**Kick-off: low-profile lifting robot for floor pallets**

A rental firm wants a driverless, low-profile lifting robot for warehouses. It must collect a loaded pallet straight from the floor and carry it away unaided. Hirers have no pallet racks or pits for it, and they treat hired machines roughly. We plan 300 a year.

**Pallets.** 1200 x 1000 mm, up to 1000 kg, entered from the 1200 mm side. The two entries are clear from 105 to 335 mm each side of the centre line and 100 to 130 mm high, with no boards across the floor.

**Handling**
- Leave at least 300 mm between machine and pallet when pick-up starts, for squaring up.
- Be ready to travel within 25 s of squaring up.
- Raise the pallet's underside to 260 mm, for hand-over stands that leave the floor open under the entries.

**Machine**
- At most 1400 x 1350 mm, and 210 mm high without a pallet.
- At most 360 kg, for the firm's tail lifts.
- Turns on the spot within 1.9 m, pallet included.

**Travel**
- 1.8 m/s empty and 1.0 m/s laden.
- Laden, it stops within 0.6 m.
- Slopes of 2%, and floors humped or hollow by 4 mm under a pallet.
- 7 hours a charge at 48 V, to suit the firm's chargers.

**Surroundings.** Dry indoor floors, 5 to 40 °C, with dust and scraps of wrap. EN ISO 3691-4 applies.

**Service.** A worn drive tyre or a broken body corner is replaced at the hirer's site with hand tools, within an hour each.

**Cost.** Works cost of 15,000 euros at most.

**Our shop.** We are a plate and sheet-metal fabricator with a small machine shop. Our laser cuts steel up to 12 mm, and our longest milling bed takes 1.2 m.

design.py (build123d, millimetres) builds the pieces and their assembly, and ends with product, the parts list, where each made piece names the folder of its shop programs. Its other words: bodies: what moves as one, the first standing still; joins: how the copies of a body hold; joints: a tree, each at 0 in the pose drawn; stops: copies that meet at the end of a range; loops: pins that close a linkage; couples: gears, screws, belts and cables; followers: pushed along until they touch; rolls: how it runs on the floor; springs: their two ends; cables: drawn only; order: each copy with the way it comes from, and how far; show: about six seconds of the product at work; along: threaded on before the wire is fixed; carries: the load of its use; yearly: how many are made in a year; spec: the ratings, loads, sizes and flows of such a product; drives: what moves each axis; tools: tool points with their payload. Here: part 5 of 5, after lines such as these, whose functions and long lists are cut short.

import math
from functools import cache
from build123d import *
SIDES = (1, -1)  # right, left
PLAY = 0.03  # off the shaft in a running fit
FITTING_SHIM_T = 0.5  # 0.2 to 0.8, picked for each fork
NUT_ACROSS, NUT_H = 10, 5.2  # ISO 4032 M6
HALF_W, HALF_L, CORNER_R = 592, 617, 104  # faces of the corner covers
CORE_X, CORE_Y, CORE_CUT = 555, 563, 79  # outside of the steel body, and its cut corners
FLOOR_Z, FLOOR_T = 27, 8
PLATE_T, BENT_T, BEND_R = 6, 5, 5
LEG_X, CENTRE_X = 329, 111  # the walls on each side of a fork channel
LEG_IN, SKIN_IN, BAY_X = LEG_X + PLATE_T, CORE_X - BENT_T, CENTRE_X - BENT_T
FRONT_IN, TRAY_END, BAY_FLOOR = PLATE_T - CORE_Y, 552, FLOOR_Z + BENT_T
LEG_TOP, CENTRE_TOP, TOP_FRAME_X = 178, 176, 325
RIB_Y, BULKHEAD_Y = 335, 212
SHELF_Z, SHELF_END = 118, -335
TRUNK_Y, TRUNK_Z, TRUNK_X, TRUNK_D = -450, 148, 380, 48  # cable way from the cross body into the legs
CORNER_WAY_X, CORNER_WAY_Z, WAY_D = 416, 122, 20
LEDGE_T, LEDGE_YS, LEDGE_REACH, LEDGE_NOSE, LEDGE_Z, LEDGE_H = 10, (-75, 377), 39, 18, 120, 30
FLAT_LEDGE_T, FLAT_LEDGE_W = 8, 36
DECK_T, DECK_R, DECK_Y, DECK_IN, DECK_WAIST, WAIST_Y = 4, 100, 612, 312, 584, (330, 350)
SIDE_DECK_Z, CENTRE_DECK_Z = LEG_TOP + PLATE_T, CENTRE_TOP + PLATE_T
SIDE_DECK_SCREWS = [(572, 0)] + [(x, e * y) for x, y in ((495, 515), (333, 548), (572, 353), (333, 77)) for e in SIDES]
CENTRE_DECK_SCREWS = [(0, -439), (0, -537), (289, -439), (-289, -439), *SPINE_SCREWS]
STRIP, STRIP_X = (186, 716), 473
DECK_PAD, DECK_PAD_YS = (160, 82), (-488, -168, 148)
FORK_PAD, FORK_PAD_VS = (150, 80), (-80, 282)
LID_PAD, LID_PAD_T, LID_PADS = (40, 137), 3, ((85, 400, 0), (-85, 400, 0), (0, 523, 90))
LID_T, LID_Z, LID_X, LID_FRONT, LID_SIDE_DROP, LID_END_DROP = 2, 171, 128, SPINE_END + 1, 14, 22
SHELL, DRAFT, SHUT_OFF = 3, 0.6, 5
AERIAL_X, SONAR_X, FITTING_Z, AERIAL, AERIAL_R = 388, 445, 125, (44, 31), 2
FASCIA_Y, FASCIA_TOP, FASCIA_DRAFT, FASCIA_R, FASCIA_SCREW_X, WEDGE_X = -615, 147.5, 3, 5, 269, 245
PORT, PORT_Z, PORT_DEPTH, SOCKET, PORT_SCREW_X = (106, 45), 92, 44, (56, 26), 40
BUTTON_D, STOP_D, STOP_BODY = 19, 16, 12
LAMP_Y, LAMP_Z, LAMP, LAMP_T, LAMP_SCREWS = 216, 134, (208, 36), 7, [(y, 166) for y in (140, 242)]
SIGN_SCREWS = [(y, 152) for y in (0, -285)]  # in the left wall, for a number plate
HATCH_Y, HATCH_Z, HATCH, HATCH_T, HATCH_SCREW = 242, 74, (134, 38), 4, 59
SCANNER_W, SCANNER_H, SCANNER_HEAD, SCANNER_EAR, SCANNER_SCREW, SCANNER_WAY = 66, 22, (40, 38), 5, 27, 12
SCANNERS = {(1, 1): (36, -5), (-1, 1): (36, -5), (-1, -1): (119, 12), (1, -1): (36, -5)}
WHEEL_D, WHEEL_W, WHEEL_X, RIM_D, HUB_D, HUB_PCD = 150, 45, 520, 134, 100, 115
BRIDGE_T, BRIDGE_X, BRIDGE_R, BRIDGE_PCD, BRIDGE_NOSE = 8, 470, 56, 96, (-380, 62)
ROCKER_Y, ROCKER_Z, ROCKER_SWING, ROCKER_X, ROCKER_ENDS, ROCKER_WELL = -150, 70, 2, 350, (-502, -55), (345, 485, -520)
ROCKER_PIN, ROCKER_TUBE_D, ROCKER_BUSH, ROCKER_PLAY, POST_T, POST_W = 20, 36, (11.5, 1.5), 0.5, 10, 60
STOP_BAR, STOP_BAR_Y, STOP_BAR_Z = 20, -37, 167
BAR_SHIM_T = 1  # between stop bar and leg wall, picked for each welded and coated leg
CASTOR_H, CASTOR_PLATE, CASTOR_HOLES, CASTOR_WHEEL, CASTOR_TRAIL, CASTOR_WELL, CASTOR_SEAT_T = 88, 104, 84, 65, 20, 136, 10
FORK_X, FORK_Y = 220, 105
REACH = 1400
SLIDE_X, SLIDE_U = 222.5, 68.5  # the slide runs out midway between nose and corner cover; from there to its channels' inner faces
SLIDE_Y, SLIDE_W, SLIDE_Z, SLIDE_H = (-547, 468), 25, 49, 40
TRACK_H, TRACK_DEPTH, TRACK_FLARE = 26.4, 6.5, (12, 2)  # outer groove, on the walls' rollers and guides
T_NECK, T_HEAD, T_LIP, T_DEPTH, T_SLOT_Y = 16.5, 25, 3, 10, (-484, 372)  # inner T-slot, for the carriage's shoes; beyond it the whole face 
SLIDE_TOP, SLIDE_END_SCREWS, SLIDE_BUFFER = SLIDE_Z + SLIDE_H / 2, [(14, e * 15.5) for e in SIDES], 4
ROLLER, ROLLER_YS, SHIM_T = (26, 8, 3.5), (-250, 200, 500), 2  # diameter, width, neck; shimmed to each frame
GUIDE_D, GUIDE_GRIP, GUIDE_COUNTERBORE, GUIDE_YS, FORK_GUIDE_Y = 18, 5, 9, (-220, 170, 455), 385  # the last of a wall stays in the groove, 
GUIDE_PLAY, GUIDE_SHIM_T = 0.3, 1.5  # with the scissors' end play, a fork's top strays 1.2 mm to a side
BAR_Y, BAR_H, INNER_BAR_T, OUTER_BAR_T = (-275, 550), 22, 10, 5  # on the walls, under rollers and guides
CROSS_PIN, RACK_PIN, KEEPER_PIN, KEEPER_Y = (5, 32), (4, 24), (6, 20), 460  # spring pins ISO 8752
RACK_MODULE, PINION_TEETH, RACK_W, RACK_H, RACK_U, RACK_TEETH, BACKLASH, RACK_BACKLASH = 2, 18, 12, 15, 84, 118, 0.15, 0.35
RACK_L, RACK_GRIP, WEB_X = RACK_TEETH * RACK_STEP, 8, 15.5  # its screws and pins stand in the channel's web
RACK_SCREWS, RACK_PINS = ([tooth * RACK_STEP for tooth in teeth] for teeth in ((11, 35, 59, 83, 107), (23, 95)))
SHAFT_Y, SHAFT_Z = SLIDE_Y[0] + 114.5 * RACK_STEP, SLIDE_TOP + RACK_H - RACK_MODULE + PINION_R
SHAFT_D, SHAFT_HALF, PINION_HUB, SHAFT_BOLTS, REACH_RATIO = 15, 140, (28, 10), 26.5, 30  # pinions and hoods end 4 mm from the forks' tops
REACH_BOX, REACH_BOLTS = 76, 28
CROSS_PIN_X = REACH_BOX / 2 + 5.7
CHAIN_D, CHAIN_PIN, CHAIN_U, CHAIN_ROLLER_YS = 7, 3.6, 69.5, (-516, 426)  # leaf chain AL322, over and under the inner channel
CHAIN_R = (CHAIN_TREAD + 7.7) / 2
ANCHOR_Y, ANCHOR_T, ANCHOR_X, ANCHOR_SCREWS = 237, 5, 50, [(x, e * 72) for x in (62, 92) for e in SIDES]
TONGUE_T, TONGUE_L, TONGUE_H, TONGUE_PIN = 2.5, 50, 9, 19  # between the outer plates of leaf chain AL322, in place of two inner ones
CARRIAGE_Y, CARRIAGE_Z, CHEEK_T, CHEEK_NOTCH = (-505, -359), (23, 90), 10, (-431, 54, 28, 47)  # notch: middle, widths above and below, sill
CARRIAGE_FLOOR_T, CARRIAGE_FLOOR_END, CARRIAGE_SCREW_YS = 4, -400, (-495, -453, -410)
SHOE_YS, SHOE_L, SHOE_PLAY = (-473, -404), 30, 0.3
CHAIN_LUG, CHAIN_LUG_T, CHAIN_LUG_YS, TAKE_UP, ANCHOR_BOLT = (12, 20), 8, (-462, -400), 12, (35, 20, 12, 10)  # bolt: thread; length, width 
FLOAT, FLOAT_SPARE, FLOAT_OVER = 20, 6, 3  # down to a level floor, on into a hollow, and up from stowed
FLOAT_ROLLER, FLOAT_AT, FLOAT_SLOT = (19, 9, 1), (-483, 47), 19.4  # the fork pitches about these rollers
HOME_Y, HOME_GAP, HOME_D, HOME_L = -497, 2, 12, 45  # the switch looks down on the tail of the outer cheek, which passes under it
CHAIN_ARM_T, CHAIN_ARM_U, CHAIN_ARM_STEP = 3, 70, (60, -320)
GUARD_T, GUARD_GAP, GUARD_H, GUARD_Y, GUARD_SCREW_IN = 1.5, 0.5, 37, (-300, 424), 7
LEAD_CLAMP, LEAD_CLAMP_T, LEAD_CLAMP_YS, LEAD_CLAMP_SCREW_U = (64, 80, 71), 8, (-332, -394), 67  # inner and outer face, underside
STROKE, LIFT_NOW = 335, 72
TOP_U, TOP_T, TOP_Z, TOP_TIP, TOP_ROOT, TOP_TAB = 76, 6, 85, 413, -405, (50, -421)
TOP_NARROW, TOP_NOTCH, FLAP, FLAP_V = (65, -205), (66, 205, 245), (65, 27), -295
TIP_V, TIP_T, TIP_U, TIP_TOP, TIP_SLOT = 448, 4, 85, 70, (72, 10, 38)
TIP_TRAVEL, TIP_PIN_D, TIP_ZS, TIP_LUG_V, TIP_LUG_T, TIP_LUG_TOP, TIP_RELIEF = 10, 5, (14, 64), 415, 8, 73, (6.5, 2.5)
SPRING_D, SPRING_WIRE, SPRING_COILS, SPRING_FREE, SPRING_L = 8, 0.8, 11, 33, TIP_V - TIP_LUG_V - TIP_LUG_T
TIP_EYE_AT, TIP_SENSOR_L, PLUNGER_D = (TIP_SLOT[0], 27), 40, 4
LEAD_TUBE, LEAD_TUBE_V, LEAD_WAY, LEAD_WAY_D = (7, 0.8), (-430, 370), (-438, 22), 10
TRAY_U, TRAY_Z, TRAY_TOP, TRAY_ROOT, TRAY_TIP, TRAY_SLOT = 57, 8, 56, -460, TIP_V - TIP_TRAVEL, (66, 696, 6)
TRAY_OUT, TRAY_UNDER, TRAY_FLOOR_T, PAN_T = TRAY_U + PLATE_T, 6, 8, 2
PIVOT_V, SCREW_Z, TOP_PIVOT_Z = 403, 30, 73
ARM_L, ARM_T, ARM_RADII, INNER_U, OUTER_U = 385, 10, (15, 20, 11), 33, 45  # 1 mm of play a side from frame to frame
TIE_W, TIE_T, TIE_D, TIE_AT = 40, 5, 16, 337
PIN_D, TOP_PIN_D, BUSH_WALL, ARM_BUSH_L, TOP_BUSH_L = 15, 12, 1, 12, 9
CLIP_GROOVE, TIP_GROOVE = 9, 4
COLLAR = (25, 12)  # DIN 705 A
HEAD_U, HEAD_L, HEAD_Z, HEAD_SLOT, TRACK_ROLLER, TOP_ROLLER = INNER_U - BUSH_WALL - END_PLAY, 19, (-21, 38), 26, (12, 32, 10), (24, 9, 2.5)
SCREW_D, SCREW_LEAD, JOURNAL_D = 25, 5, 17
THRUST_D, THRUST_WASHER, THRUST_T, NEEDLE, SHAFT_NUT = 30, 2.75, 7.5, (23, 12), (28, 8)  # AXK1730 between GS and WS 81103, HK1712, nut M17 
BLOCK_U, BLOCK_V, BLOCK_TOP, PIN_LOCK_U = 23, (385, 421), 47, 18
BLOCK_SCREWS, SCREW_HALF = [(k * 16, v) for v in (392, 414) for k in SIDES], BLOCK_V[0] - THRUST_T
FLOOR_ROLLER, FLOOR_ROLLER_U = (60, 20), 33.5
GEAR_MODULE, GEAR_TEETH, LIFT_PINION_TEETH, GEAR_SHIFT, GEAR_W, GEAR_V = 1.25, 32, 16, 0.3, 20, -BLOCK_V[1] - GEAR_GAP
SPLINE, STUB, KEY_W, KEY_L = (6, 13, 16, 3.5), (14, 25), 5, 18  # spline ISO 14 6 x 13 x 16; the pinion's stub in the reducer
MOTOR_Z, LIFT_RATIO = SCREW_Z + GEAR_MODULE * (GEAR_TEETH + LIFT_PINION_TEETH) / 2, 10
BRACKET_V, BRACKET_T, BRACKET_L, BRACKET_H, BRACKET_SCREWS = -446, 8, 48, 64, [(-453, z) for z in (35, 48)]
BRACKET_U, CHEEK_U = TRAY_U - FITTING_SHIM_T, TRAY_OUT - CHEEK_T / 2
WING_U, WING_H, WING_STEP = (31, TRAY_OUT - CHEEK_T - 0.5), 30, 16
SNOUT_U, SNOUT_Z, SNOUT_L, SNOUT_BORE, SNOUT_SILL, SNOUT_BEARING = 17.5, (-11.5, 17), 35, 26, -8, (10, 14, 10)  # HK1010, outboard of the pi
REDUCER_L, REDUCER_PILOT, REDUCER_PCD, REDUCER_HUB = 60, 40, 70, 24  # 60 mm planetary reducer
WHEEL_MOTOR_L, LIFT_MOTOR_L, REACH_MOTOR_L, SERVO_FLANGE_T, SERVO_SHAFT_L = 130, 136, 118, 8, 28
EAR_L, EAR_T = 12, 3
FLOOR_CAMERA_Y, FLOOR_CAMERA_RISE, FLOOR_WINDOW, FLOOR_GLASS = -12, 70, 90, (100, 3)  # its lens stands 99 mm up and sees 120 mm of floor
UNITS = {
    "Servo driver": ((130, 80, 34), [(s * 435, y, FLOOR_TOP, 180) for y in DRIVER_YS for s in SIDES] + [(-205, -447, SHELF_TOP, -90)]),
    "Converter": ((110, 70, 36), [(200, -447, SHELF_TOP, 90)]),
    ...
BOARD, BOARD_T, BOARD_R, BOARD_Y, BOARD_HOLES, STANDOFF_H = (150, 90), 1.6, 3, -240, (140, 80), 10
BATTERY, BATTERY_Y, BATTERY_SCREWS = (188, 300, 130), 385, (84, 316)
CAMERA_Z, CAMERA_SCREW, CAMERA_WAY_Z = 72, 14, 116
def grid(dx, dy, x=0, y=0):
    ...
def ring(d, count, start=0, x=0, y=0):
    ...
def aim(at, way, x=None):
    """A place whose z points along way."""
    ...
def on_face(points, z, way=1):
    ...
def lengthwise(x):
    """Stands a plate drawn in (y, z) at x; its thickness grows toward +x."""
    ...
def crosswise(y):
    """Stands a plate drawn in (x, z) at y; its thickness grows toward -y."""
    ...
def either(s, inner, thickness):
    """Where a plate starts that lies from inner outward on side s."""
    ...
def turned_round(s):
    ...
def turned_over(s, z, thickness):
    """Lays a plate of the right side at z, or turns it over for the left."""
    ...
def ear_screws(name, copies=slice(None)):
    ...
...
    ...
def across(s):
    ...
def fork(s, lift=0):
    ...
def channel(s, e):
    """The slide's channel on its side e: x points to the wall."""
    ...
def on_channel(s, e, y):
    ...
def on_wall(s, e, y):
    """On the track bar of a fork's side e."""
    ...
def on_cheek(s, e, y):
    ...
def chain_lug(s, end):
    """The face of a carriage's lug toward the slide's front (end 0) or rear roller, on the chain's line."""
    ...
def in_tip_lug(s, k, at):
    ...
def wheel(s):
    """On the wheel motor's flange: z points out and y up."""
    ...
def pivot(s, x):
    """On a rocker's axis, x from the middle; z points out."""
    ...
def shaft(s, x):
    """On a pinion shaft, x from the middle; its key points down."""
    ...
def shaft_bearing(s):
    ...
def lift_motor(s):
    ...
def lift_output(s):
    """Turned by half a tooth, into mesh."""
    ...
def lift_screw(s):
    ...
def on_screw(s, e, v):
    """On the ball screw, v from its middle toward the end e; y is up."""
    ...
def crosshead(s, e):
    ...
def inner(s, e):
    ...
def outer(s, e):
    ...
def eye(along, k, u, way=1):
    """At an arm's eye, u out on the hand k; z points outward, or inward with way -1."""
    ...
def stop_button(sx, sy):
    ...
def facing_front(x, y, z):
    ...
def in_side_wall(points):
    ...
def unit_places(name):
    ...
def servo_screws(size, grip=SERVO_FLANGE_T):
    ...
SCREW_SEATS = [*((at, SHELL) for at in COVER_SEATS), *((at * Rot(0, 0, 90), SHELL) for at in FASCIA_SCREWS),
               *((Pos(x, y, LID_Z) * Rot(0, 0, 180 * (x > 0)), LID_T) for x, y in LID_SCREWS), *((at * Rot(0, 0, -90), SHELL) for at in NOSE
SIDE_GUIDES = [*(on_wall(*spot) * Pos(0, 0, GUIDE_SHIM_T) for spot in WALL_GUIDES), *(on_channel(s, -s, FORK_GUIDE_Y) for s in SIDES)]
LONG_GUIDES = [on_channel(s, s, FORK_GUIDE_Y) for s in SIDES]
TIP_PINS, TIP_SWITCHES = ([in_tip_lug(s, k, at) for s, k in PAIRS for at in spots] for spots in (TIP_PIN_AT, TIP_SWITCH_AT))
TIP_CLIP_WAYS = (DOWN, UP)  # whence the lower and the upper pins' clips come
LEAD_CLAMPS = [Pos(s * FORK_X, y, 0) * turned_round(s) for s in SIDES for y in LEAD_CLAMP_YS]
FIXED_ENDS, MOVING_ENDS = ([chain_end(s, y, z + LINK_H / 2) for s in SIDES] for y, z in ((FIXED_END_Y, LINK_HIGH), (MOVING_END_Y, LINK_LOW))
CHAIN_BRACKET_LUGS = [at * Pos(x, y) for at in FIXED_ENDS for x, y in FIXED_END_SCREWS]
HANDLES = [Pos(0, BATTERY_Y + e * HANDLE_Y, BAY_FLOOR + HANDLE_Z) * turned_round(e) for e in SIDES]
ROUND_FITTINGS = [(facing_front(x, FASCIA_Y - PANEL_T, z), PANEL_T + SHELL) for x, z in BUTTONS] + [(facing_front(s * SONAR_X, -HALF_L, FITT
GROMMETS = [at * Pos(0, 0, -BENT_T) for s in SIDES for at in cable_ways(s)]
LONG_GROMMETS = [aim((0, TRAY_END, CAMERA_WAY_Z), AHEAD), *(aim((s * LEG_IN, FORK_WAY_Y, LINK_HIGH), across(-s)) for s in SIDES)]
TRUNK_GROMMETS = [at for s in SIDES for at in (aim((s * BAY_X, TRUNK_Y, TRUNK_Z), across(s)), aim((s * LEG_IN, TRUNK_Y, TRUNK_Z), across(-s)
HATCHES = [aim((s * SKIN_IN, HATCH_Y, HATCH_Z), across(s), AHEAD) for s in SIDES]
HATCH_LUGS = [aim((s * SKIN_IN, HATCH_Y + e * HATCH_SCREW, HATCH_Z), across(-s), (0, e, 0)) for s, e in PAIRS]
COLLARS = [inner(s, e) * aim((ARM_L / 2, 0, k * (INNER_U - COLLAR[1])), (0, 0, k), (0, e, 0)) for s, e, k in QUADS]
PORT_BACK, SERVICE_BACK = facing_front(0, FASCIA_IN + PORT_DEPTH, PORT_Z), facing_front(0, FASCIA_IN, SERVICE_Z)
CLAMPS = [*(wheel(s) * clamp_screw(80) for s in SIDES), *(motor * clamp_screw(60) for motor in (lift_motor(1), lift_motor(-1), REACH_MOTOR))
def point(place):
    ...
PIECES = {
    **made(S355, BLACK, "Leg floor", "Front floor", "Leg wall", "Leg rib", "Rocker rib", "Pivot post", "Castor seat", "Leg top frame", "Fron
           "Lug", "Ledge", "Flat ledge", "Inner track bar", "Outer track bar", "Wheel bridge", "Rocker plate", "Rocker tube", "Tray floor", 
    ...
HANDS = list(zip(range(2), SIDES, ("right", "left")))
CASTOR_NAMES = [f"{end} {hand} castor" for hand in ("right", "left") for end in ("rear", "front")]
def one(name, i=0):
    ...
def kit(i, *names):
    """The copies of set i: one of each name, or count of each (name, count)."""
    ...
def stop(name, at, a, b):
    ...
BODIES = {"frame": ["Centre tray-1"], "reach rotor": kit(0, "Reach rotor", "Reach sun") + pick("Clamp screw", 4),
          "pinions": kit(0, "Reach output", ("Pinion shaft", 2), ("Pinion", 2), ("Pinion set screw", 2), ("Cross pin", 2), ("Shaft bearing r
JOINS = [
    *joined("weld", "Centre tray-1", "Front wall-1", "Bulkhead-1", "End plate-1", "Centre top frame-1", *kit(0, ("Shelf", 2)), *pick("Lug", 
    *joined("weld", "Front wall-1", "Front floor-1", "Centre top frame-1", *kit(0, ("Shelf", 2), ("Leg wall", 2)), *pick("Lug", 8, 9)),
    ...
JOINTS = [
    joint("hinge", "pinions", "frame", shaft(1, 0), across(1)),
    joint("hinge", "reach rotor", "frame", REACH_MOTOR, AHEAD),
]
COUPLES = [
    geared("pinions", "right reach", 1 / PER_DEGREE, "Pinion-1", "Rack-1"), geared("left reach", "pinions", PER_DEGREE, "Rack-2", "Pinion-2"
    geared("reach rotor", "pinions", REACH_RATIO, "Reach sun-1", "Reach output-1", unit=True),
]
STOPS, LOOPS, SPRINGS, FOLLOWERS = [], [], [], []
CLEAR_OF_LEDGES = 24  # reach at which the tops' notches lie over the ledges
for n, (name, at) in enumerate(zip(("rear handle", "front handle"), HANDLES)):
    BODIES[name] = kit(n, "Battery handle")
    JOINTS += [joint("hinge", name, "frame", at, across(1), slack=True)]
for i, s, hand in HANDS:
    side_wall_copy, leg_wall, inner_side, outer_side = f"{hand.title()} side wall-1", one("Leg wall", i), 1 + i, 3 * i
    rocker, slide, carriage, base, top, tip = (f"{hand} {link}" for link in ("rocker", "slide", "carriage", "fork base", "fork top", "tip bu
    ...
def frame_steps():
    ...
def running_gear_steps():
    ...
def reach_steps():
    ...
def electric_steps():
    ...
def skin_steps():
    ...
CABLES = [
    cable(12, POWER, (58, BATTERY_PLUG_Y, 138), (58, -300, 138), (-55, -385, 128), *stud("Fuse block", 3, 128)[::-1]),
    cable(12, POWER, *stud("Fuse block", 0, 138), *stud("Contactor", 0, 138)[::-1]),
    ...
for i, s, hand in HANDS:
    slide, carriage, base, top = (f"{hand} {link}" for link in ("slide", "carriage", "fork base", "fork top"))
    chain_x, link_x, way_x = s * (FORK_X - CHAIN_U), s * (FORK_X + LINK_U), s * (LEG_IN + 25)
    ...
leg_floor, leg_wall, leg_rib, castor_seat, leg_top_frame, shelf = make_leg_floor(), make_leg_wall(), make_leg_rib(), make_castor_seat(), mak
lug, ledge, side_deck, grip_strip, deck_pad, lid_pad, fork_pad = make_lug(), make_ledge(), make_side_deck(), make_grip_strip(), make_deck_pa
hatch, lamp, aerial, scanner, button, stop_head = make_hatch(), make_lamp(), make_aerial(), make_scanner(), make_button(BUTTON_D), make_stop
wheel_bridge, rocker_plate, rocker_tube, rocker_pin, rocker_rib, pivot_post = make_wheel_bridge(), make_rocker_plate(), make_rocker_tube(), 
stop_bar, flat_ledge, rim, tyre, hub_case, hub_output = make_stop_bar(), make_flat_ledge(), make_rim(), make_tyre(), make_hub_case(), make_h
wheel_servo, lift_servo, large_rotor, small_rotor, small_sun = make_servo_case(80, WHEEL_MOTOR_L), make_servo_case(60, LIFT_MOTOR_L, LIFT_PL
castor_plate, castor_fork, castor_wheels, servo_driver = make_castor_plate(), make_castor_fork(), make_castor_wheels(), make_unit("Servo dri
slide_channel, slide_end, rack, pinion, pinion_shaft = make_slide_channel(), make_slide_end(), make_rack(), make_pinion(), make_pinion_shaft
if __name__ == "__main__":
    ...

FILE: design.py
    chain_roller, chain_anchor, chain_tongue, chain_lug_plate, anchor_bolt = make_chain_roller(), make_chain_anchor(), make_chain_tongue(), make_chain_lug(), make_anchor_bolt()
    inner_bar, outer_bar, inner_shoe, outer_shoe, long_guide = make_inner_track_bar(), make_outer_track_bar(), make_inner_shoe(), make_outer_shoe(), make_long_side_guide()
    cheek, carriage_floor, chain_arm, chain_bracket, chain_junction = make_carriage_cheek(), make_carriage_floor(), make_chain_arm(), make_chain_bracket(), make_chain_junction()
    tray_floor, right_tray_side, left_tray_side, belly_pan, fork_top, top_rib = make_tray_floor(), make_right_tray_side(), make_left_tray_side(), make_belly_pan(), make_fork_top(), make_top_rib()
    tip_plate, tip_pin, tip_spring, tip_lug, lead_tube, tip_clip = make_tip_plate(), make_tip_pin(), make_tip_spring(), make_tip_lug(), make_lead_tube(), make_clip(TIP_GROOVE)
    tip_switch, tip_plunger, tip_eye, home_switch, handle = make_tip_sensor(True), make_tip_plunger(), make_tip_sensor(False), make_home_switch(), make_handle()
    inner_arm, outer_arm, inner_tie, outer_tie, cross_head, bearing_block = make_inner_arm(), make_outer_arm(), make_inner_tie(), make_outer_tie(), make_crosshead(), make_bearing_block()
    motor_bracket, lift_gear, lift_pinion, ball_screw, ball_nut, floor_roller = make_motor_bracket(), make_lift_gear(), make_lift_pinion(), make_ball_screw(), make_ball_nut(), make_floor_roller()
    base_pin, centre_pin, top_pin, top_spacer, key, spring_pin = make_base_pin(), make_centre_pin(), make_top_pin(), make_top_spacer(), make_key(), make_spring_pin(*CROSS_PIN)
    slide_roller, float_roller, top_roller = make_cam_roller(ROLLER, 8, 12), make_cam_roller(FLOAT_ROLLER, 8, 12), make_cam_roller(TOP_ROLLER, 8, ARM_T)
    lift_reducer, lift_hub, bearing_housing, pallet_sensor = make_lift_reducer_case(), make_lift_reducer_output(), make_shaft_bearing_housing(), make_pallet_sensor()
    pinion_hood, short_guide, collar, clip, standoff = make_pinion_hood(), make_side_guide(), make_collar(), make_clip(CLIP_GROOVE), make_standoff(3, STANDOFF_H)
    chain_guard, lead_clamp, nut_shim, bracket_shim = make_chain_guard(), make_lead_clamp(), make_nut_shim(), make_bracket_shim()
    tie_place = aim((TIE_AT, -TIE_T / 2, 0), (0, 1, 0), (0, 0, 1))
    assembly = Compound(children=[
        Pos(0, 0, 0) * make_centre_tray(),  # Centre tray-1
        crosswise(FRONT_IN) * make_front_wall(),  # Front wall-1
        Pos(0, 0, FLOOR_Z) * make_front_floor(),  # Front floor-1
        crosswise(BULKHEAD_Y + PLATE_T) * make_bulkhead(),  # Bulkhead-1
        crosswise(TRAY_END + PLATE_T) * make_end_plate(),  # End plate-1
        Pos(0, 0, CENTRE_TOP) * make_centre_top_frame(),  # Centre top frame-1
        Pos(0, 0, 0) * make_right_side_wall(),  # Right side wall-1
        Pos(0, 0, 0) * make_left_side_wall(),  # Left side wall-1
        *[Pos(s * FORK_X, 0, 0) * shelf for s in SIDES],  # Shelf
        *[lengthwise(either(s, LEG_X, PLATE_T)) * leg_wall for s in SIDES],  # Leg wall
        *[turned_over(s, FLOOR_Z, FLOOR_T) * leg_floor for s in SIDES],  # Leg floor
        *[turned_round(s) * crosswise(either(s, RIB_Y, PLATE_T) + PLATE_T) * leg_rib for s in SIDES],  # Leg rib
        *[turned_round(s) * crosswise(either(-s, RIB_Y, PLATE_T) + PLATE_T) * rocker_rib for s in SIDES],  # Rocker rib
        *[Pos(0, ROCKER_Y, 0) * lengthwise(either(s, x, POST_T)) * pivot_post for s in SIDES for x in (LEG_IN, SKIN_IN - POST_T)],  # Pivot post
        *[turned_over(s, CASTOR_H, CASTOR_SEAT_T) * castor_seat for s in SIDES],  # Castor seat
        *[turned_over(s, LEG_TOP, PLATE_T) * leg_top_frame for s in SIDES],  # Leg top frame
        *[at * lug for at in [*(at * Pos(0, 0, -grip - PLATE_T) for at, grip in SCREW_SEATS), *HATCH_LUGS, *CHAIN_BRACKET_LUGS]],  # Lug
        *[Pos(s * CENTRE_X, y, 0) * turned_round(s) * crosswise(LEDGE_T / 2) * ledge for s in SIDES for y in LEDGE_YS],  # Ledge
        *[Pos(s * LEG_X, y, LEDGE_TOP - FLAT_LEDGE_T) * turned_round(-s) * flat_ledge for s in SIDES for y in LEDGE_YS],  # Flat ledge
        *[lengthwise(either(s, CENTRE_X, INNER_BAR_T)) * inner_bar for s in SIDES],  # Inner track bar
        *[lengthwise(either(s, LEG_X - OUTER_BAR_T, OUTER_BAR_T)) * outer_bar for s in SIDES],  # Outer track bar

        *[Pos(0, 0, SIDE_DECK_Z) * turned_round(s) * side_deck for s in SIDES],  # Side deck
        Pos(0, 0, CENTRE_DECK_Z) * make_centre_deck(),  # Centre deck-1
        *[at * screw("Deck screw") for at in on_face([(s * x, y) for s in SIDES for x, y in SIDE_DECK_SCREWS], SIDE_DECK_Z + DECK_T) + on_face(CENTRE_DECK_SCREWS, CENTRE_DECK_Z + DECK_T)],  # Deck screw
        *[Pos(s * STRIP_X, 0, SIDE_DECK_Z + DECK_T) * grip_strip for s in SIDES],  # Grip strip
        *[Pos(0, y, CENTRE_DECK_Z + DECK_T) * deck_pad for y in DECK_PAD_YS],  # Deck pad
        Pos(0, 0, 0) * make_battery_lid(),  # Battery lid-1
        *[Pos(x, y, LID_Z) * Rot(0, 0, turn) * lid_pad for x, y, turn in LID_PADS],  # Lid pad
        Pos(0, 0, 0) * make_nose(),  # Nose-1
        Pos(0, 0, 0) * make_front_right_cover(),  # Front right cover-1
        Pos(0, 0, 0) * make_front_left_cover(),  # Front left cover-1
        Pos(0, 0, 0) * make_rear_right_cover(),  # Rear right cover-1
        Pos(0, 0, 0) * make_rear_left_cover(),  # Rear left cover-1
        Pos(0, 0, 0) * make_fascia(),  # Fascia-1
        *[at * screw("Cover screw") for at, _ in SCREW_SEATS],  # Cover screw
        crosswise(FASCIA_Y) * make_button_panel(),  # Button panel-1
        ROUND_FITTINGS[0][0] * button,  # Power button-1
        *[at * button for at, _ in ROUND_FITTINGS[1:4]],  # Button
        *[at * button for at, _ in ROUND_FITTINGS[4:]],  # Sonar
        *[at * Pos(0, 0, -grip) * make_panel_nut(BUTTON_D) for at, grip in ROUND_FITTINGS],  # Button nut
        SCREEN_FACE * Pos(0, 0, -SHELL) * make_display(),  # Display-1
        facing_front(0, FASCIA_IN, PORT_Z) * make_port_housing(),  # Port housing-1
        PORT_BACK * make_charging_socket(),  # Charging socket-1

        *[PORT_BACK * at * screw("Port screw") for at in on_face(PORT_SCREWS, SHELL)],  # Port screw
        SERVICE_BACK * make_service_sockets(),  # Service sockets-1
        *[SERVICE_BACK * at * screw("Service screw") for at in on_face(SERVICE_SCREWS, SHELL)],  # Service screw
        *[facing_front(s * AERIAL_X, SHELL - HALF_L, FITTING_Z) * aerial for s in SIDES],  # Aerial
        *[stop_button(*corner) * stop_head for corner in STOP_CORNERS],  # Stop button
        *[stop_button(*corner) * Pos(0, 0, -SHELL) * make_panel_nut(STOP_D) for corner in STOP_CORNERS],  # Stop nut
        Rot(0, 0, 180) * make_front_bumper(),  # Front bumper-1
        Pos(0, 0, 0) * make_rear_right_bumper(),  # Rear right bumper-1
        Pos(0, 0, 0) * make_rear_left_bumper(),  # Rear left bumper-1
        *[at * hatch for at in HATCHES],  # Hatch
        *[at * Pos(e * HATCH_SCREW, 0, HATCH_T) * screw("Hatch screw") for at in HATCHES for e in SIDES],  # Hatch screw
        *[lengthwise(either(s, SKIN_IN - LAMP_T, LAMP_T)) * lamp for s in SIDES],  # Lamp
        *[at * screw("Lamp screw") for at in in_side_wall(LAMP_SCREWS)],  # Lamp screw

        *[Pos(x, y, CASTOR_H) * castor_plate for x, y in CASTORS],  # Castor plate
        *[Pos(x, y, CASTOR_H) * castor_fork for x, y in CASTORS],  # Castor fork
        *[aim((x, y - CASTOR_TRAIL, CASTOR_WHEEL / 2), across(1)) * castor_wheels for x, y in CASTORS],  # Castor wheels
        *[at * screw("Castor screw") for x, y in CASTORS for at in on_face(grid(CASTOR_HOLES, CASTOR_HOLES, x, y), CASTOR_H - 6, -1)],  # Castor screw
        *[lengthwise(either(s, BRIDGE_X, BRIDGE_T)) * wheel_bridge for s in SIDES],  # Wheel bridge
        *[turned_over(s, CASTOR_H, CASTOR_SEAT_T) * rocker_plate for s in SIDES],  # Rocker plate
        *[pivot(s, ROCKER_TUBE_X) * rocker_tube for s in SIDES],  # Rocker tube
        *[pivot(s, SKIN_IN - 1) * Rot(180, 0, 0) * rocker_pin for s in SIDES],  # Rocker pin
        *[pivot(s, ROCKER_TUBE_X) * ROCKER_SET * Pos(0, 0, -PLAY / 2) * screw("Rocker set screw") for s in SIDES],  # Rocker set screw
        *[pivot(s, x) * Rot(turn, 0, 0) * make_flanged_bush(ROCKER_PIN, *ROCKER_BUSH) for s in SIDES for x, turn in ((LEG_IN + POST_T, 0), (SKIN_IN - POST_T, 180))],  # Rocker bush
        *[aim((s * (LEG_IN + BAR_SHIM_T), STOP_BAR_Y, STOP_BAR_Z), across(s), UP) * stop_bar for s in SIDES],  # Stop bar
        *[aim((s * LEG_IN, STOP_BAR_Y, STOP_BAR_Z), across(s)) * make_ring(6, 12, BAR_SHIM_T) for s in SIDES],  # Bar shim
        *[aim((-CORE_X, y, z), across(-1)) * screw("Sign screw") for y, z in SIGN_SCREWS],  # Sign screw
        *[at * screw("Outer bar screw") for at in in_side_wall([(STOP_BAR_Y, STOP_BAR_Z)])],  # Outer bar screw
        *[aim((s * LEG_X, STOP_BAR_Y, STOP_BAR_Z), across(-s)) * screw("Inner bar screw") for s in SIDES],  # Inner bar screw
        *[wheel(s) * Rot(0, 0, 90) * wheel_servo for s in SIDES],  # Wheel motor
        *[wheel(s) * large_rotor for s in SIDES],  # Wheel rotor
        *[wheel(s) * at * screw("Wheel motor screw") for s in SIDES for at in servo_screws(80)],  # Wheel motor screw
        *[wheel(s) * hub_case for s in SIDES],  # Hub case
        *[wheel(s) * make_sun_shaft(80) for s in SIDES],  # Hub sun
        *[wheel(s) * hub_output for s in SIDES],  # Hub output
        *[wheel(s) * at * screw("Hub screw") for s in SIDES for at in on_face(ring(BRIDGE_PCD, 4), 0, -1)],  # Hub screw
        *[wheel(s) * Pos(0, 0, HUB_FLANGE) * rim for s in SIDES],  # Rim
        *[wheel(s) * Pos(0, 0, HUB_FLANGE) * tyre for s in SIDES],  # Tyre
        *[wheel(s) * at * screw("Rim screw") for s in SIDES for at in on_face(ring(HUB_PCD, 8), HUB_FLANGE + RIM_GRIP)],  # Rim screw

        REACH_MOTOR * make_servo_case(60, REACH_MOTOR_L),  # Reach motor-1
        REACH_MOTOR * small_rotor,  # Reach rotor-1
        REACH_MOTOR * make_reach_reducer_case(),  # Reach reducer-1
        REACH_MOTOR * small_sun,  # Reach sun-1
        shaft(1, 0) * make_reach_reducer_output(),  # Reach output-1
        *[REACH_MOTOR * at * screw("Reach reducer screw") for at in on_face(grid(2 * REACH_BOLTS, 2 * REACH_BOLTS), REACH_BACK + PLATE_T)],  # Reach reducer screw
        *[at * screw("Clamp screw") for at in CLAMPS],  # Clamp screw
        *[shaft_bearing(s) * bearing_housing for s in SIDES],  # Shaft bearing housing
        *[shaft_bearing(s) * make_ring(SHAFT_D, *SHAFT_RING) for s in SIDES],  # Shaft bearing ring
        *[shaft_bearing(s) * Pos(e * SHAFT_BOLTS, 0, 5) * screw("Shaft bearing screw") for s, e in PAIRS],  # Shaft bearing screw
        *[shaft(s, SHAFT_START) * pinion_shaft for s in SIDES],  # Pinion shaft
        *[Pos(s * CROSS_PIN_X, SHAFT_Y, SHAFT_Z + CROSS_PIN[1] / 2) * spring_pin for s in SIDES],  # Cross pin
        *[aim((s * CENTRE_X, SHAFT_Y, SHAFT_Z), across(s), (0, s, 0)) * pinion_hood for s in SIDES],  # Pinion hood
        *[shaft(s, SHAFT_HALF - RACK_W - PINION_HUB[1]) * pinion for s in SIDES],  # Pinion
        *[shaft(s, SHAFT_HALF - RACK_W - PINION_HUB[1] / 2) * aim(((PLAY - SHAFT_D) / 2 - 6, 0, 0), across(-1)) * screw("Pinion set screw") for s in SIDES],  # Pinion set screw
        *[on_wall(*spot) * make_ring(8, 14, SHIM_T) for spot in WALL_ROLLERS],  # Roller shim
        *[on_wall(*spot) * Pos(0, 0, SHIM_T) * slide_roller for spot in WALL_ROLLERS],  # Slide roller
        *[on_wall(*spot) * make_ring(5, 10, GUIDE_SHIM_T) for spot in WALL_GUIDES],  # Guide shim
        *[at * short_guide for at in SIDE_GUIDES],  # Side guide
        *[at * long_guide for at in LONG_GUIDES],  # Long side guide
        *[at * Pos(0, 0, GUIDE_GRIP) * screw("Side guide screw") for at in SIDE_GUIDES + LONG_GUIDES],  # Side guide screw
        *[aim((s * FORK_X + 40, FRONT_IN, SLIDE_Z), BACK) * make_home_buffer() for s in SIDES],  # Home buffer
        *[Pos(s * (FORK_X + CHEEK_U), HOME_Y, SHELF_Z) * home_switch for s in SIDES],  # Home switch
        *[Pos(0, ANCHOR_Y, FLOOR_Z - ANCHOR_T) * turned_round(s) * chain_anchor for s in SIDES],  # Chain anchor
        *[Pos(0, ANCHOR_Y, 0) * lengthwise(either(s, TONGUE_X, TONGUE_T)) * chain_tongue for s in SIDES],  # Chain tongue
        *[at * screw("Anchor screw") for s in SIDES for at in on_face([(s * x, ANCHOR_Y + y) for x, y in ANCHOR_SCREWS], FLOOR_Z - ANCHOR_T, -1)],  # Anchor screw
        *[at * chain_bracket for at in FIXED_ENDS],  # Chain bracket
        *[at * aim((0, 0, -LINK_WALL), DOWN) * screw("Chain bracket screw") for at in CHAIN_BRACKET_LUGS],  # Chain bracket screw
        *[Pos(0, GUARD_MIDDLE, 0) * turned_round(s) * chain_guard for s in SIDES],  # Chain guard
        *[aim((s * (LEG_X - GUARD_SCREW_IN), y, GUARD_TOP - GUARD_T), DOWN) * screw("Guard screw") for s in SIDES for y in LEDGE_YS],  # Guard screw
        *[channel(s, e) * slide_channel for s, e in PAIRS],  # Slide channel
        *[Pos(s * SLIDE_X, 0, 0) * crosswise(SLIDE_Y[0]) * slide_end for s in SIDES],  # Slide end
        *[channel(s, e) * aim((x, SLIDE_Y[0] - PLATE_T, z), BACK) * screw("Slide end screw") for s, e in PAIRS for x, z in SLIDE_END_SCREWS],  # Slide end screw
        *[Pos(s * (FORK_X - RACK_U), SLIDE_Y[0] + RACK_L * (s < 0), SLIDE_TOP) * turned_round(s) * rack for s in SIDES],  # Rack
        *[aim((s * FASTENING_X, SLIDE_Y[0] + y, SLIDE_TOP - SLIDE_H), DOWN) * screw("Rack screw") for s in SIDES for y in RACK_SCREWS],  # Rack screw
        *[Pos(s * FASTENING_X, SLIDE_Y[0] + y, SLIDE_TOP + RACK_GRIP - 1) * make_spring_pin(*RACK_PIN) for s in SIDES for y in RACK_PINS],  # Rack pin
        *[on_channel(s, -s, y) * chain_roller for s in SIDES for y in CHAIN_ROLLER_YS],  # Chain roller
        *[on_channel(s, -s, KEEPER_Y) * Pos(0, 0, KEEPER_PIN[1] - SLIDE_W + T_DEPTH + TRACK_DEPTH) * make_spring_pin(*KEEPER_PIN) for s in SIDES],  # Keeper pin
        *[Pos(s * FORK_X, 0, 0) * lengthwise(either(e, TRAY_OUT - CHEEK_T, CHEEK_T)) * cheek for s, e in PAIRS],  # Carriage cheek
        *[Pos(s * FORK_X, 0, CARRIAGE_Z[0] - CARRIAGE_FLOOR_T) * carriage_floor for s in SIDES],  # Carriage floor
        *[Pos(s * FORK_X, 0, 0) * at * screw("Carriage screw") for s in SIDES for at in on_face(CARRIAGE_SCREWS, CARRIAGE_Z[0] - CARRIAGE_FLOOR_T, -1)],  # Carriage screw
        *[on_cheek(s, -s, y) * inner_shoe for s in SIDES for y in SHOE_YS],  # Inner shoe
        *[on_cheek(s, s, y) * outer_shoe for s in SIDES for y in SHOE_YS],  # Outer shoe
        *[on_cheek(s, e, y) * aim((0, 0, -CHEEK_T), DOWN) * screw("Shoe screw") for s, e in PAIRS for y in SHOE_YS],  # Shoe screw
        *[Pos(s * FORK_X, y, SLIDE_Z + CHAIN_R) * turned_round(-s) * crosswise(CHAIN_LUG_T / 2) * chain_lug_plate for s in SIDES for y in CHAIN_LUG_YS],  # Chain lug
        *[chain_lug(s, end) * Pos(0, 0, TAKE_UP) * anchor_bolt for s in SIDES for end in range(2)],  # Anchor bolt
        *[chain_lug(s, end) * Pos(0, 0, -CHAIN_LUG_T - n * NUT_H) * Rot(0, 0, 90) * make_nut() for s in SIDES for end in range(2) for n in (1, 2)],  # Anchor nut
        *[Pos(s * FORK_X, 0, 0) * turned_over(s, CARRIAGE_Z[1], CHAIN_ARM_T) * chain_arm for s in SIDES],  # Chain arm
        *[at * chain_junction for at in MOVING_ENDS],  # Chain junction
        *[at * seat * screw("Junction screw") for at in MOVING_ENDS for seat in on_face(LINK_END_SCREWS, -LINK_WALL, -1)],  # Junction screw
        *[at * crosswise(LEAD_CLAMP_T / 2) * lead_clamp for at in LEAD_CLAMPS],  # Lead clamp
        *[at * Pos(LEAD_CLAMP_SCREW_U, 0, CARRIAGE_Z[1] + CHAIN_ARM_T) * screw("Lead clamp screw") for at in LEAD_CLAMPS],  # Lead clamp screw

        *[fork(s) * Pos(0, 0, TRAY_UNDER) * tray_floor for s in SIDES],  # Tray floor
        *[fork(s) * Pos(0, 0, TRAY_UNDER) * belly_pan for s in SIDES],  # Belly pan
        *[fork(s) * lengthwise(TRAY_U) * right_tray_side for s in SIDES],  # Right tray side
        *[fork(s) * lengthwise(-TRAY_OUT) * left_tray_side for s in SIDES],  # Left tray side
        *[fork(s) * aim((s * (TRAY_OUT + LEAD_TUBE[0] / 2), 0, TRAY_Z + LEAD_TUBE[0] / 2), AHEAD) * lead_tube for s in SIDES],  # Lead tube
        *[fork(s) * Pos(0, TIP_LUG_V + TIP_LUG_T / 2, 0) * turned_round(k) * crosswise(TIP_LUG_T / 2) * tip_lug for s, k in PAIRS],  # Tip lug
        *[fork(s) * crosswise(TIP_V + TIP_T) * tip_plate for s in SIDES],  # Tip plate
        *[at * aim((0, 0, SPRING_L + TIP_T), DOWN) * tip_pin for at in TIP_PINS],  # Tip pin
        *[at * tip_spring for at in TIP_PINS],  # Tip spring
        *[aim((at * Pos(0, 0, -TIP_LUG_T)).position, BACK, -Vector(TIP_CLIP_WAYS[n % 2])) * tip_clip for n, at in enumerate(TIP_PINS)],  # Tip clip
        *[at * tip_switch for at in TIP_SWITCHES],  # Tip switch
        *[at * aim((0, 0, SPRING_L), DOWN) * tip_plunger for at in TIP_SWITCHES],  # Tip plunger
        *[in_tip_lug(s, k, TIP_EYE_AT) * tip_eye for s, k in PAIRS],  # Tip eye
        *[fork(s) * facing_front(0, BRACKET_V, MOTOR_Z) * motor_bracket for s in SIDES],  # Motor bracket
        *[fork(s) * lengthwise(either(e, BRACKET_U, FITTING_SHIM_T)) * bracket_shim for s, e in PAIRS],  # Bracket shim
        *[fork(s) * aim((e * TRAY_OUT, v, z), across(e)) * screw("Bracket screw") for s, e in PAIRS for v, z in BRACKET_SCREWS],  # Bracket screw
        *[fork(s) * aim((e * WING_U[1], *FLOAT_AT), across(e)) * float_roller for s, e in PAIRS],  # Float roller
        *[fork(s) * facing_front(0, BRACKET_V + SNOUT_L, MOTOR_Z) * make_ring(*SNOUT_BEARING) for s in SIDES],  # Pinion bearing
        *[lift_motor(s) * lift_servo for s in SIDES],  # Lift motor
        *[lift_motor(s) * small_rotor for s in SIDES],  # Lift rotor
        *[motor * at * screw("Servo screw") for motor in (lift_motor(1), lift_motor(-1), REACH_MOTOR) for at in servo_screws(60)],  # Servo screw
        *[lift_motor(s) * lift_reducer for s in SIDES],  # Lift reducer
        *[lift_motor(s) * small_sun for s in SIDES],  # Lift sun
        *[lift_output(s) * lift_hub for s in SIDES],  # Lift output
        *[lift_motor(s) * at * screw("Lift reducer screw") for s in SIDES for at in on_face(ring(REDUCER_PCD, 4, 45), REDUCER_L + BRACKET_T)],  # Lift reducer screw
        *[lift_output(s) * Pos(0, 0, STUB_START) * lift_pinion for s in SIDES],  # Lift pinion
        *[lift_screw(s) * Pos(0, 0, GEAR_V - GEAR_W) * lift_gear for s in SIDES],  # Lift gear
        *[at * Pos(d / 2 - 3, 0, 0) * key for at, d in [*((lift_output(s) * Pos(0, 0, STUB_START + STUB[1] / 2), STUB[0]) for s in SIDES), *((shaft(s, SHAFT_START + SHAFT_KEY), SHAFT_D) for s in SIDES)]],  # Key
        *[lift_screw(s) * ball_screw for s in SIDES],  # Ball screw
        *[crosshead(s, e) * Pos(0, 0, -FITTING_SHIM_T) * ball_nut for s, e in PAIRS],  # Ball nut
        *[crosshead(s, e) * Pos(0, 0, -FITTING_SHIM_T) * nut_shim for s, e in PAIRS],  # Nut shim
        *[crosshead(s, e) * cross_head for s, e in PAIRS],  # Crosshead
        *[crosshead(s, e) * at * screw("Nut screw") for s, e in PAIRS for at in on_face(NUT_BOLTS, HEAD_L)],  # Nut screw
        *[inner(s, e) * eye(0, k, OUTER_U) * make_ring(*TRACK_ROLLER) for s, e, k in QUADS],  # Track roller
        *[on_screw(s, e, BLOCK_V[0]) * bearing_block for s, e in PAIRS],  # Bearing block
        *[on_screw(s, e, BLOCK_V[1] - NEEDLE[1] - 0.5) * make_ring(JOURNAL_D, *NEEDLE) for s, e in PAIRS],  # Needle bearing
        *[on_screw(s, 1, v) * make_ring(JOURNAL_D + 0.3, THRUST_D, THRUST_WASHER) for s in SIDES for v in (BLOCK_V[0] - THRUST_WASHER, BLOCK_V[1])],  # Thrust housing washer
        *[on_screw(s, 1, v) * make_ring(JOURNAL_D, THRUST_D, THRUST_T - THRUST_WASHER) for s in SIDES for v in (SCREW_HALF, BLOCK_V[1] + THRUST_WASHER)],  # Thrust shaft washer
        *[on_screw(s, 1, BLOCK_V[1] + THRUST_T) * make_shaft_nut() for s in SIDES],  # Shaft nut
        *[fork(s) * aim((u, e * v, TRAY_UNDER), DOWN) * screw("Block screw") for s, e in PAIRS for u, v in BLOCK_SCREWS],  # Block screw
        *[fork(s) * aim((k * BASE_PIN_IN, e * PIVOT_V, SCREW_Z), across(k), UP) * base_pin for s, e, k in QUADS],  # Base pin
        *[fork(s) * Pos(k * PIN_LOCK_U, e * PIVOT_V, BLOCK_TOP) * screw("Pin lock screw") for s, e, k in QUADS],  # Pin lock screw
        *[outer(s, e) * eye(0, k, FLOOR_ROLLER_U - FLOOR_ROLLER[1] / 2) * floor_roller for s, e, k in QUADS],  # Floor roller
        *[inner(s, e) * Rot(90 - 90 * k, 0, 0) * Pos(0, 0, INNER_U) * inner_arm for s, e, k in QUADS],  # Inner arm
        *[outer(s, e) * Pos(0, 0, either(k, OUTER_U, ARM_T)) * outer_arm for s, e, k in QUADS],  # Outer arm
        *[inner(s, e) * Pos(TIE_AT, 0, -INNER_U) * inner_tie for s, e in PAIRS],  # Inner tie
        *[inner(s, e) * eye(TIE_AT, k, INNER_U + ARM_T) * screw("Tie screw") for s, e, k in QUADS],  # Tie screw
        *[outer(s, e) * tie_place * outer_tie for s, e in PAIRS],  # Outer tie
        *[arm(s, e) * eye(along, k, u, way) * make_flanged_bush(PIN_D, ARM_BUSH_L) for s, e in PAIRS for arm, along, u, way in ((inner, 0, INNER_U, -1), (outer, 0, OUTER_U + ARM_T, 1), (outer, ARM_L / 2, OUTER_U, -1)) for k in SIDES],  # Arm bush
        *[inner(s, e) * eye(ARM_L, k, INNER_U + ARM_T) * make_flanged_bush(TOP_PIN_D, TOP_BUSH_L) for s, e, k in QUADS],  # Top bush
        *[outer(s, e) * eye(ARM_L, k, OUTER_U, -1) * top_roller for s, e, k in QUADS],  # Top roller
        *[inner(s, e) * Pos(ARM_L / 2, 0, -OUTER_U - ARM_T) * centre_pin for s, e in PAIRS],  # Centre pin
        *[at * collar for at in COLLARS],  # Collar
        *[at * COLLAR_SCREW * Pos(0, 0, 6 - (COLLAR[0] - PIN_D + PLAY) / 2) * screw("Collar screw") for at in COLLARS],  # Collar screw
        *[fork(s, LIFT_NOW) * Pos(0, 0, TOP_Z) * fork_top for s in SIDES],  # Fork top
        *[fork(s, LIFT_NOW) * lengthwise(either(k, TRAY_U, PLATE_T)) * top_rib for s, k in PAIRS],  # Top rib
        *[fork(s, LIFT_NOW) * Pos(0, v, TOP_Z + TOP_T) * fork_pad for s in SIDES for v in FORK_PAD_VS],  # Fork pad
        *[fork(s, LIFT_NOW) * Pos(0, FLAP_V, TOP_Z) * pallet_sensor for s in SIDES],  # Pallet sensor
        *[inner(s, e) * Pos(ARM_L, 0, -TOP_PIN_PROFILE[-1][1] / 2) * top_pin for s, e in PAIRS],  # Top pin
        *[inner(s, e) * eye(ARM_L, k, SPACER_U) * top_spacer for s, e, k in QUADS],  # Top spacer
        *[at * clip for at in [*(aim((inner(s, e) * eye(ARM_L, k, TOP_CLIP_U)).position, across(k), UP) for s, e, k in QUADS), *(fork(s) * aim((0, GEAR_V - GEAR_W, SCREW_Z), BACK, UP) for s in SIDES)]],  # Clip

        Pos(0, BATTERY_Y, BAY_FLOOR) * make_battery(),  # Battery-1
        *[at * handle for at in HANDLES],  # Battery handle
        *[at * screw("Battery screw") for at in on_face(grid(*BATTERY_SCREWS, 0, BATTERY_Y), BAY_FLOOR + EAR_T)],  # Battery screw
        *[at * servo_driver for at in unit_places("Servo driver")],  # Servo driver
        unit_places("Converter")[0] * make_unit("Converter"),  # Converter-1
        unit_places("Computer")[0] * make_unit("Computer"),  # Computer-1
        unit_places("Safety controller")[0] * make_unit("Safety controller"),  # Safety controller-1
        unit_places("Contactor")[0] * make_unit("Contactor"),  # Contactor-1
        unit_places("Fuse block")[0] * make_unit("Fuse block"),  # Fuse block-1
        unit_places("Charge relay")[0] * make_unit("Charge relay"),  # Charge relay-1
        unit_places("Floor camera")[0] * make_unit("Floor camera"),  # Floor camera-1
        *[Pos(x, y, BAY_FLOOR) * make_standoff(4, FLOOR_CAMERA_RISE) for x, y, z in ear_screws("Floor camera")],  # Camera standoff
        Pos(0, FLOOR_CAMERA_Y, BAY_FLOOR) * make_floor_glass(),  # Floor glass-1
        unit_places("Speaker")[0] * make_unit("Speaker"),  # Speaker-1
        *[Pos(x, y, z + EAR_T) * screw("Unit screw") for name in UNITS for x, y, z in ear_screws(name)],  # Unit screw
        *[Pos(x, y, BAY_FLOOR) * standoff for x, y in grid(*BOARD_HOLES, 0, BOARD_Y)],  # Standoff
        Pos(0, BOARD_Y, BAY_FLOOR + STANDOFF_H) * make_io_board(),  # IO board-1
        *[Pos(x, y, BAY_FLOOR + STANDOFF_H + BOARD_T) * screw("Board screw") for x, y in grid(*BOARD_HOLES, 0, BOARD_Y)],  # Board screw
        *[scanner_seat(*corner) * scanner for corner in SCANNERS],  # Scanner
        *[scanner_seat(*corner) * at * screw("Scanner screw") for corner in SCANNERS for at in on_scanner_back(SCANNER_SCREW_YS, SCANNER_EAR)],  # Scanner screw
        *[at * make_grommet(WAY_D, BENT_T) for at in GROMMETS],  # Grommet

        *[at * make_grommet(WAY_D, PLATE_T + 1) for at in LONG_GROMMETS],  # Long grommet
        *[at * make_grommet(TRUNK_D, PLATE_T) for at in TRUNK_GROMMETS],  # Trunk grommet
        *[fork(s) * aim((s * TRAY_U, *LEAD_WAY), across(s)) * make_grommet(LEAD_WAY_D, PLATE_T, 1.5) for s in SIDES],  # Fork grommet
        PALLET_CAMERA * make_pallet_camera(),  # Pallet camera-1
        *[PALLET_CAMERA * at * screw("Camera screw") for at in on_face([(0, e * CAMERA_SCREW) for e in SIDES], -PLATE_T, -1)],  # Camera screw
    ])


def both(name, value):
    return {f"{hand} {name}": value for _, _, hand in HANDS}


product = {
    "name": "Low pallet-carrying robot with two telescopic scissor forks",
    "yearly": 300,
    "pieces": PIECES,
    "bodies": BODIES,
    "joins": JOINS,
    "joints": JOINTS,
    "stops": STOPS + [stop("right reach", 0, "Slide end-1", "Home buffer-1"), stop("right reach", REACH / 2, "Slide end-1", "Chain anchor-1")],
    "loops": LOOPS,
    "couples": COUPLES,
    "springs": SPRINGS,
    "followers": FOLLOWERS,
    "rolls": {"along": [0, 1, 0], "wheels": [*([f"{hand} wheel", one("Tyre", i)] for i, _, hand in HANDS), *([f"{name} wheels", one("Castor wheels", n)] for n, name in enumerate(CASTOR_NAMES))]},
    "drives": [
        # 2.4 N m x 11.5 x 0.94; 261 rpm is 2.05 m/s. Laden it is held to 1.0 m/s, and stops in 0.36 m at 2 x 1040 N, within the tyres' grip of 2 x 1600 N
        *({"joint": f"{hand} wheel", "by": kit(i, "Wheel motor", "Wheel rotor"), "rated": 26, "peak": 78, "speed": 1565, "brake": True} for i, _, hand in HANDS),
        # 1.27 N m x 30 x 0.85 on pinions of 18 mm radius
        {"joint": "right reach", "by": kit(0, "Reach motor", "Reach rotor"), "rated": 1800, "peak": 5400, "speed": 188, "brake": True},
        # The speed is the mean of the whole stroke at 5000 rpm; the 207 mm that lift a pallet over the deck take 4.3 s
        *({"joint": f"{hand} lift", "by": kit(i, "Lift motor", "Lift rotor"), "rated": 5200, "peak": 15600, "speed": 22, "brake": True} for i, _, hand in HANDS),
    ],
    "tools": [{"on": one("Fork top", i), "at": point(fork(s, LIFT_NOW) * Pos(0, 0, TOP_Z + TOP_T)), "payload_kg": 500} for i, s, _ in HANDS],
    "carries": [{"on": kit(0, ("Grip strip", 2), ("Deck pad", len(DECK_PAD_YS))), "newtons": 9810}],
    # Rails. Each cable has both its cores. The power button switches the battery's own output; 1.44 kWh last 7 hours at a mean of 205 W.
    # 48 V, 63 A: battery -> fuse block -> contactor -> five servo drivers, by silicone cables of 10 and 6 mm2. The two wheels draw 37 A, and 72 A for two seconds; the two lifts draw 30 A.
    # 48 V, 30 A: charging socket -> charge relay -> 40 A fuse -> battery, by 6 mm2. The socket is dead until a plug bridges its pilot contacts.
    # 24 V, 10 A: 10 A fuse -> converter -> IO board, which fuses and feeds the computer, the safety controller, the lamps and the speaker.
    # Drives: the front driver of each leg runs that wheel, the rear one that fork's lift, the one on the left shelf the reach (20 A, 60 A peak each).
    # Safety controller: inputs from two stop buttons, three bumpers, four scanners, two sonars, the reset button, the socket's pilot contacts, and each fork's four tip switches;
    #   outputs to the coils of contactor and charge relay and, with CAN and 24 V for the brakes, to the safe torque off of each front driver, which hands them on to the rear one, and of the reach's driver.
    #   Every stop is of category 1: the drives brake at their peak torque, then contactor and brakes drop, and a tip switch stops it.
    #   While a plug is in, charging or not, the contactor stays open and the brakes closed; only then does the charge relay close, and a stop button opens it too.
    # Computer: display, service sockets, both cameras, both aerials. IO board: two buttons, two home switches, two lamps, speaker; CAN to the computer and the battery.
    "cables": CABLES,
    "order": [*frame_steps(), *running_gear_steps(), *reach_steps(), *electric_steps(), *skin_steps()],
    "show": [
        {"move": {**both("float", -FLOAT), **both("lift", FLOAT)}, "seconds": 0.4},
        {"move": {"right reach": CLEAR_OF_LEDGES}, "seconds": 0.3},
        {"move": both("lift", -LIFT_NOW), "seconds": 0.6},
        {"move": {"right reach": REACH / 2}, "seconds": 1.4},
        {"move": both("lift", STROKE - LIFT_NOW), "seconds": 1.4},
        {"move": {"right reach": 0, "roll": REACH}, "seconds": 1.6},
        {"move": both("lift", FLOAT), "seconds": 0.9},
        {"move": {**both("float", 0), **both("lift", 0)}, "seconds": 0.4},
    ],
    "spec": {"size": [1250, 1200, 190], "grams": 325000, "volts": 48, "run_hours": 7},
}
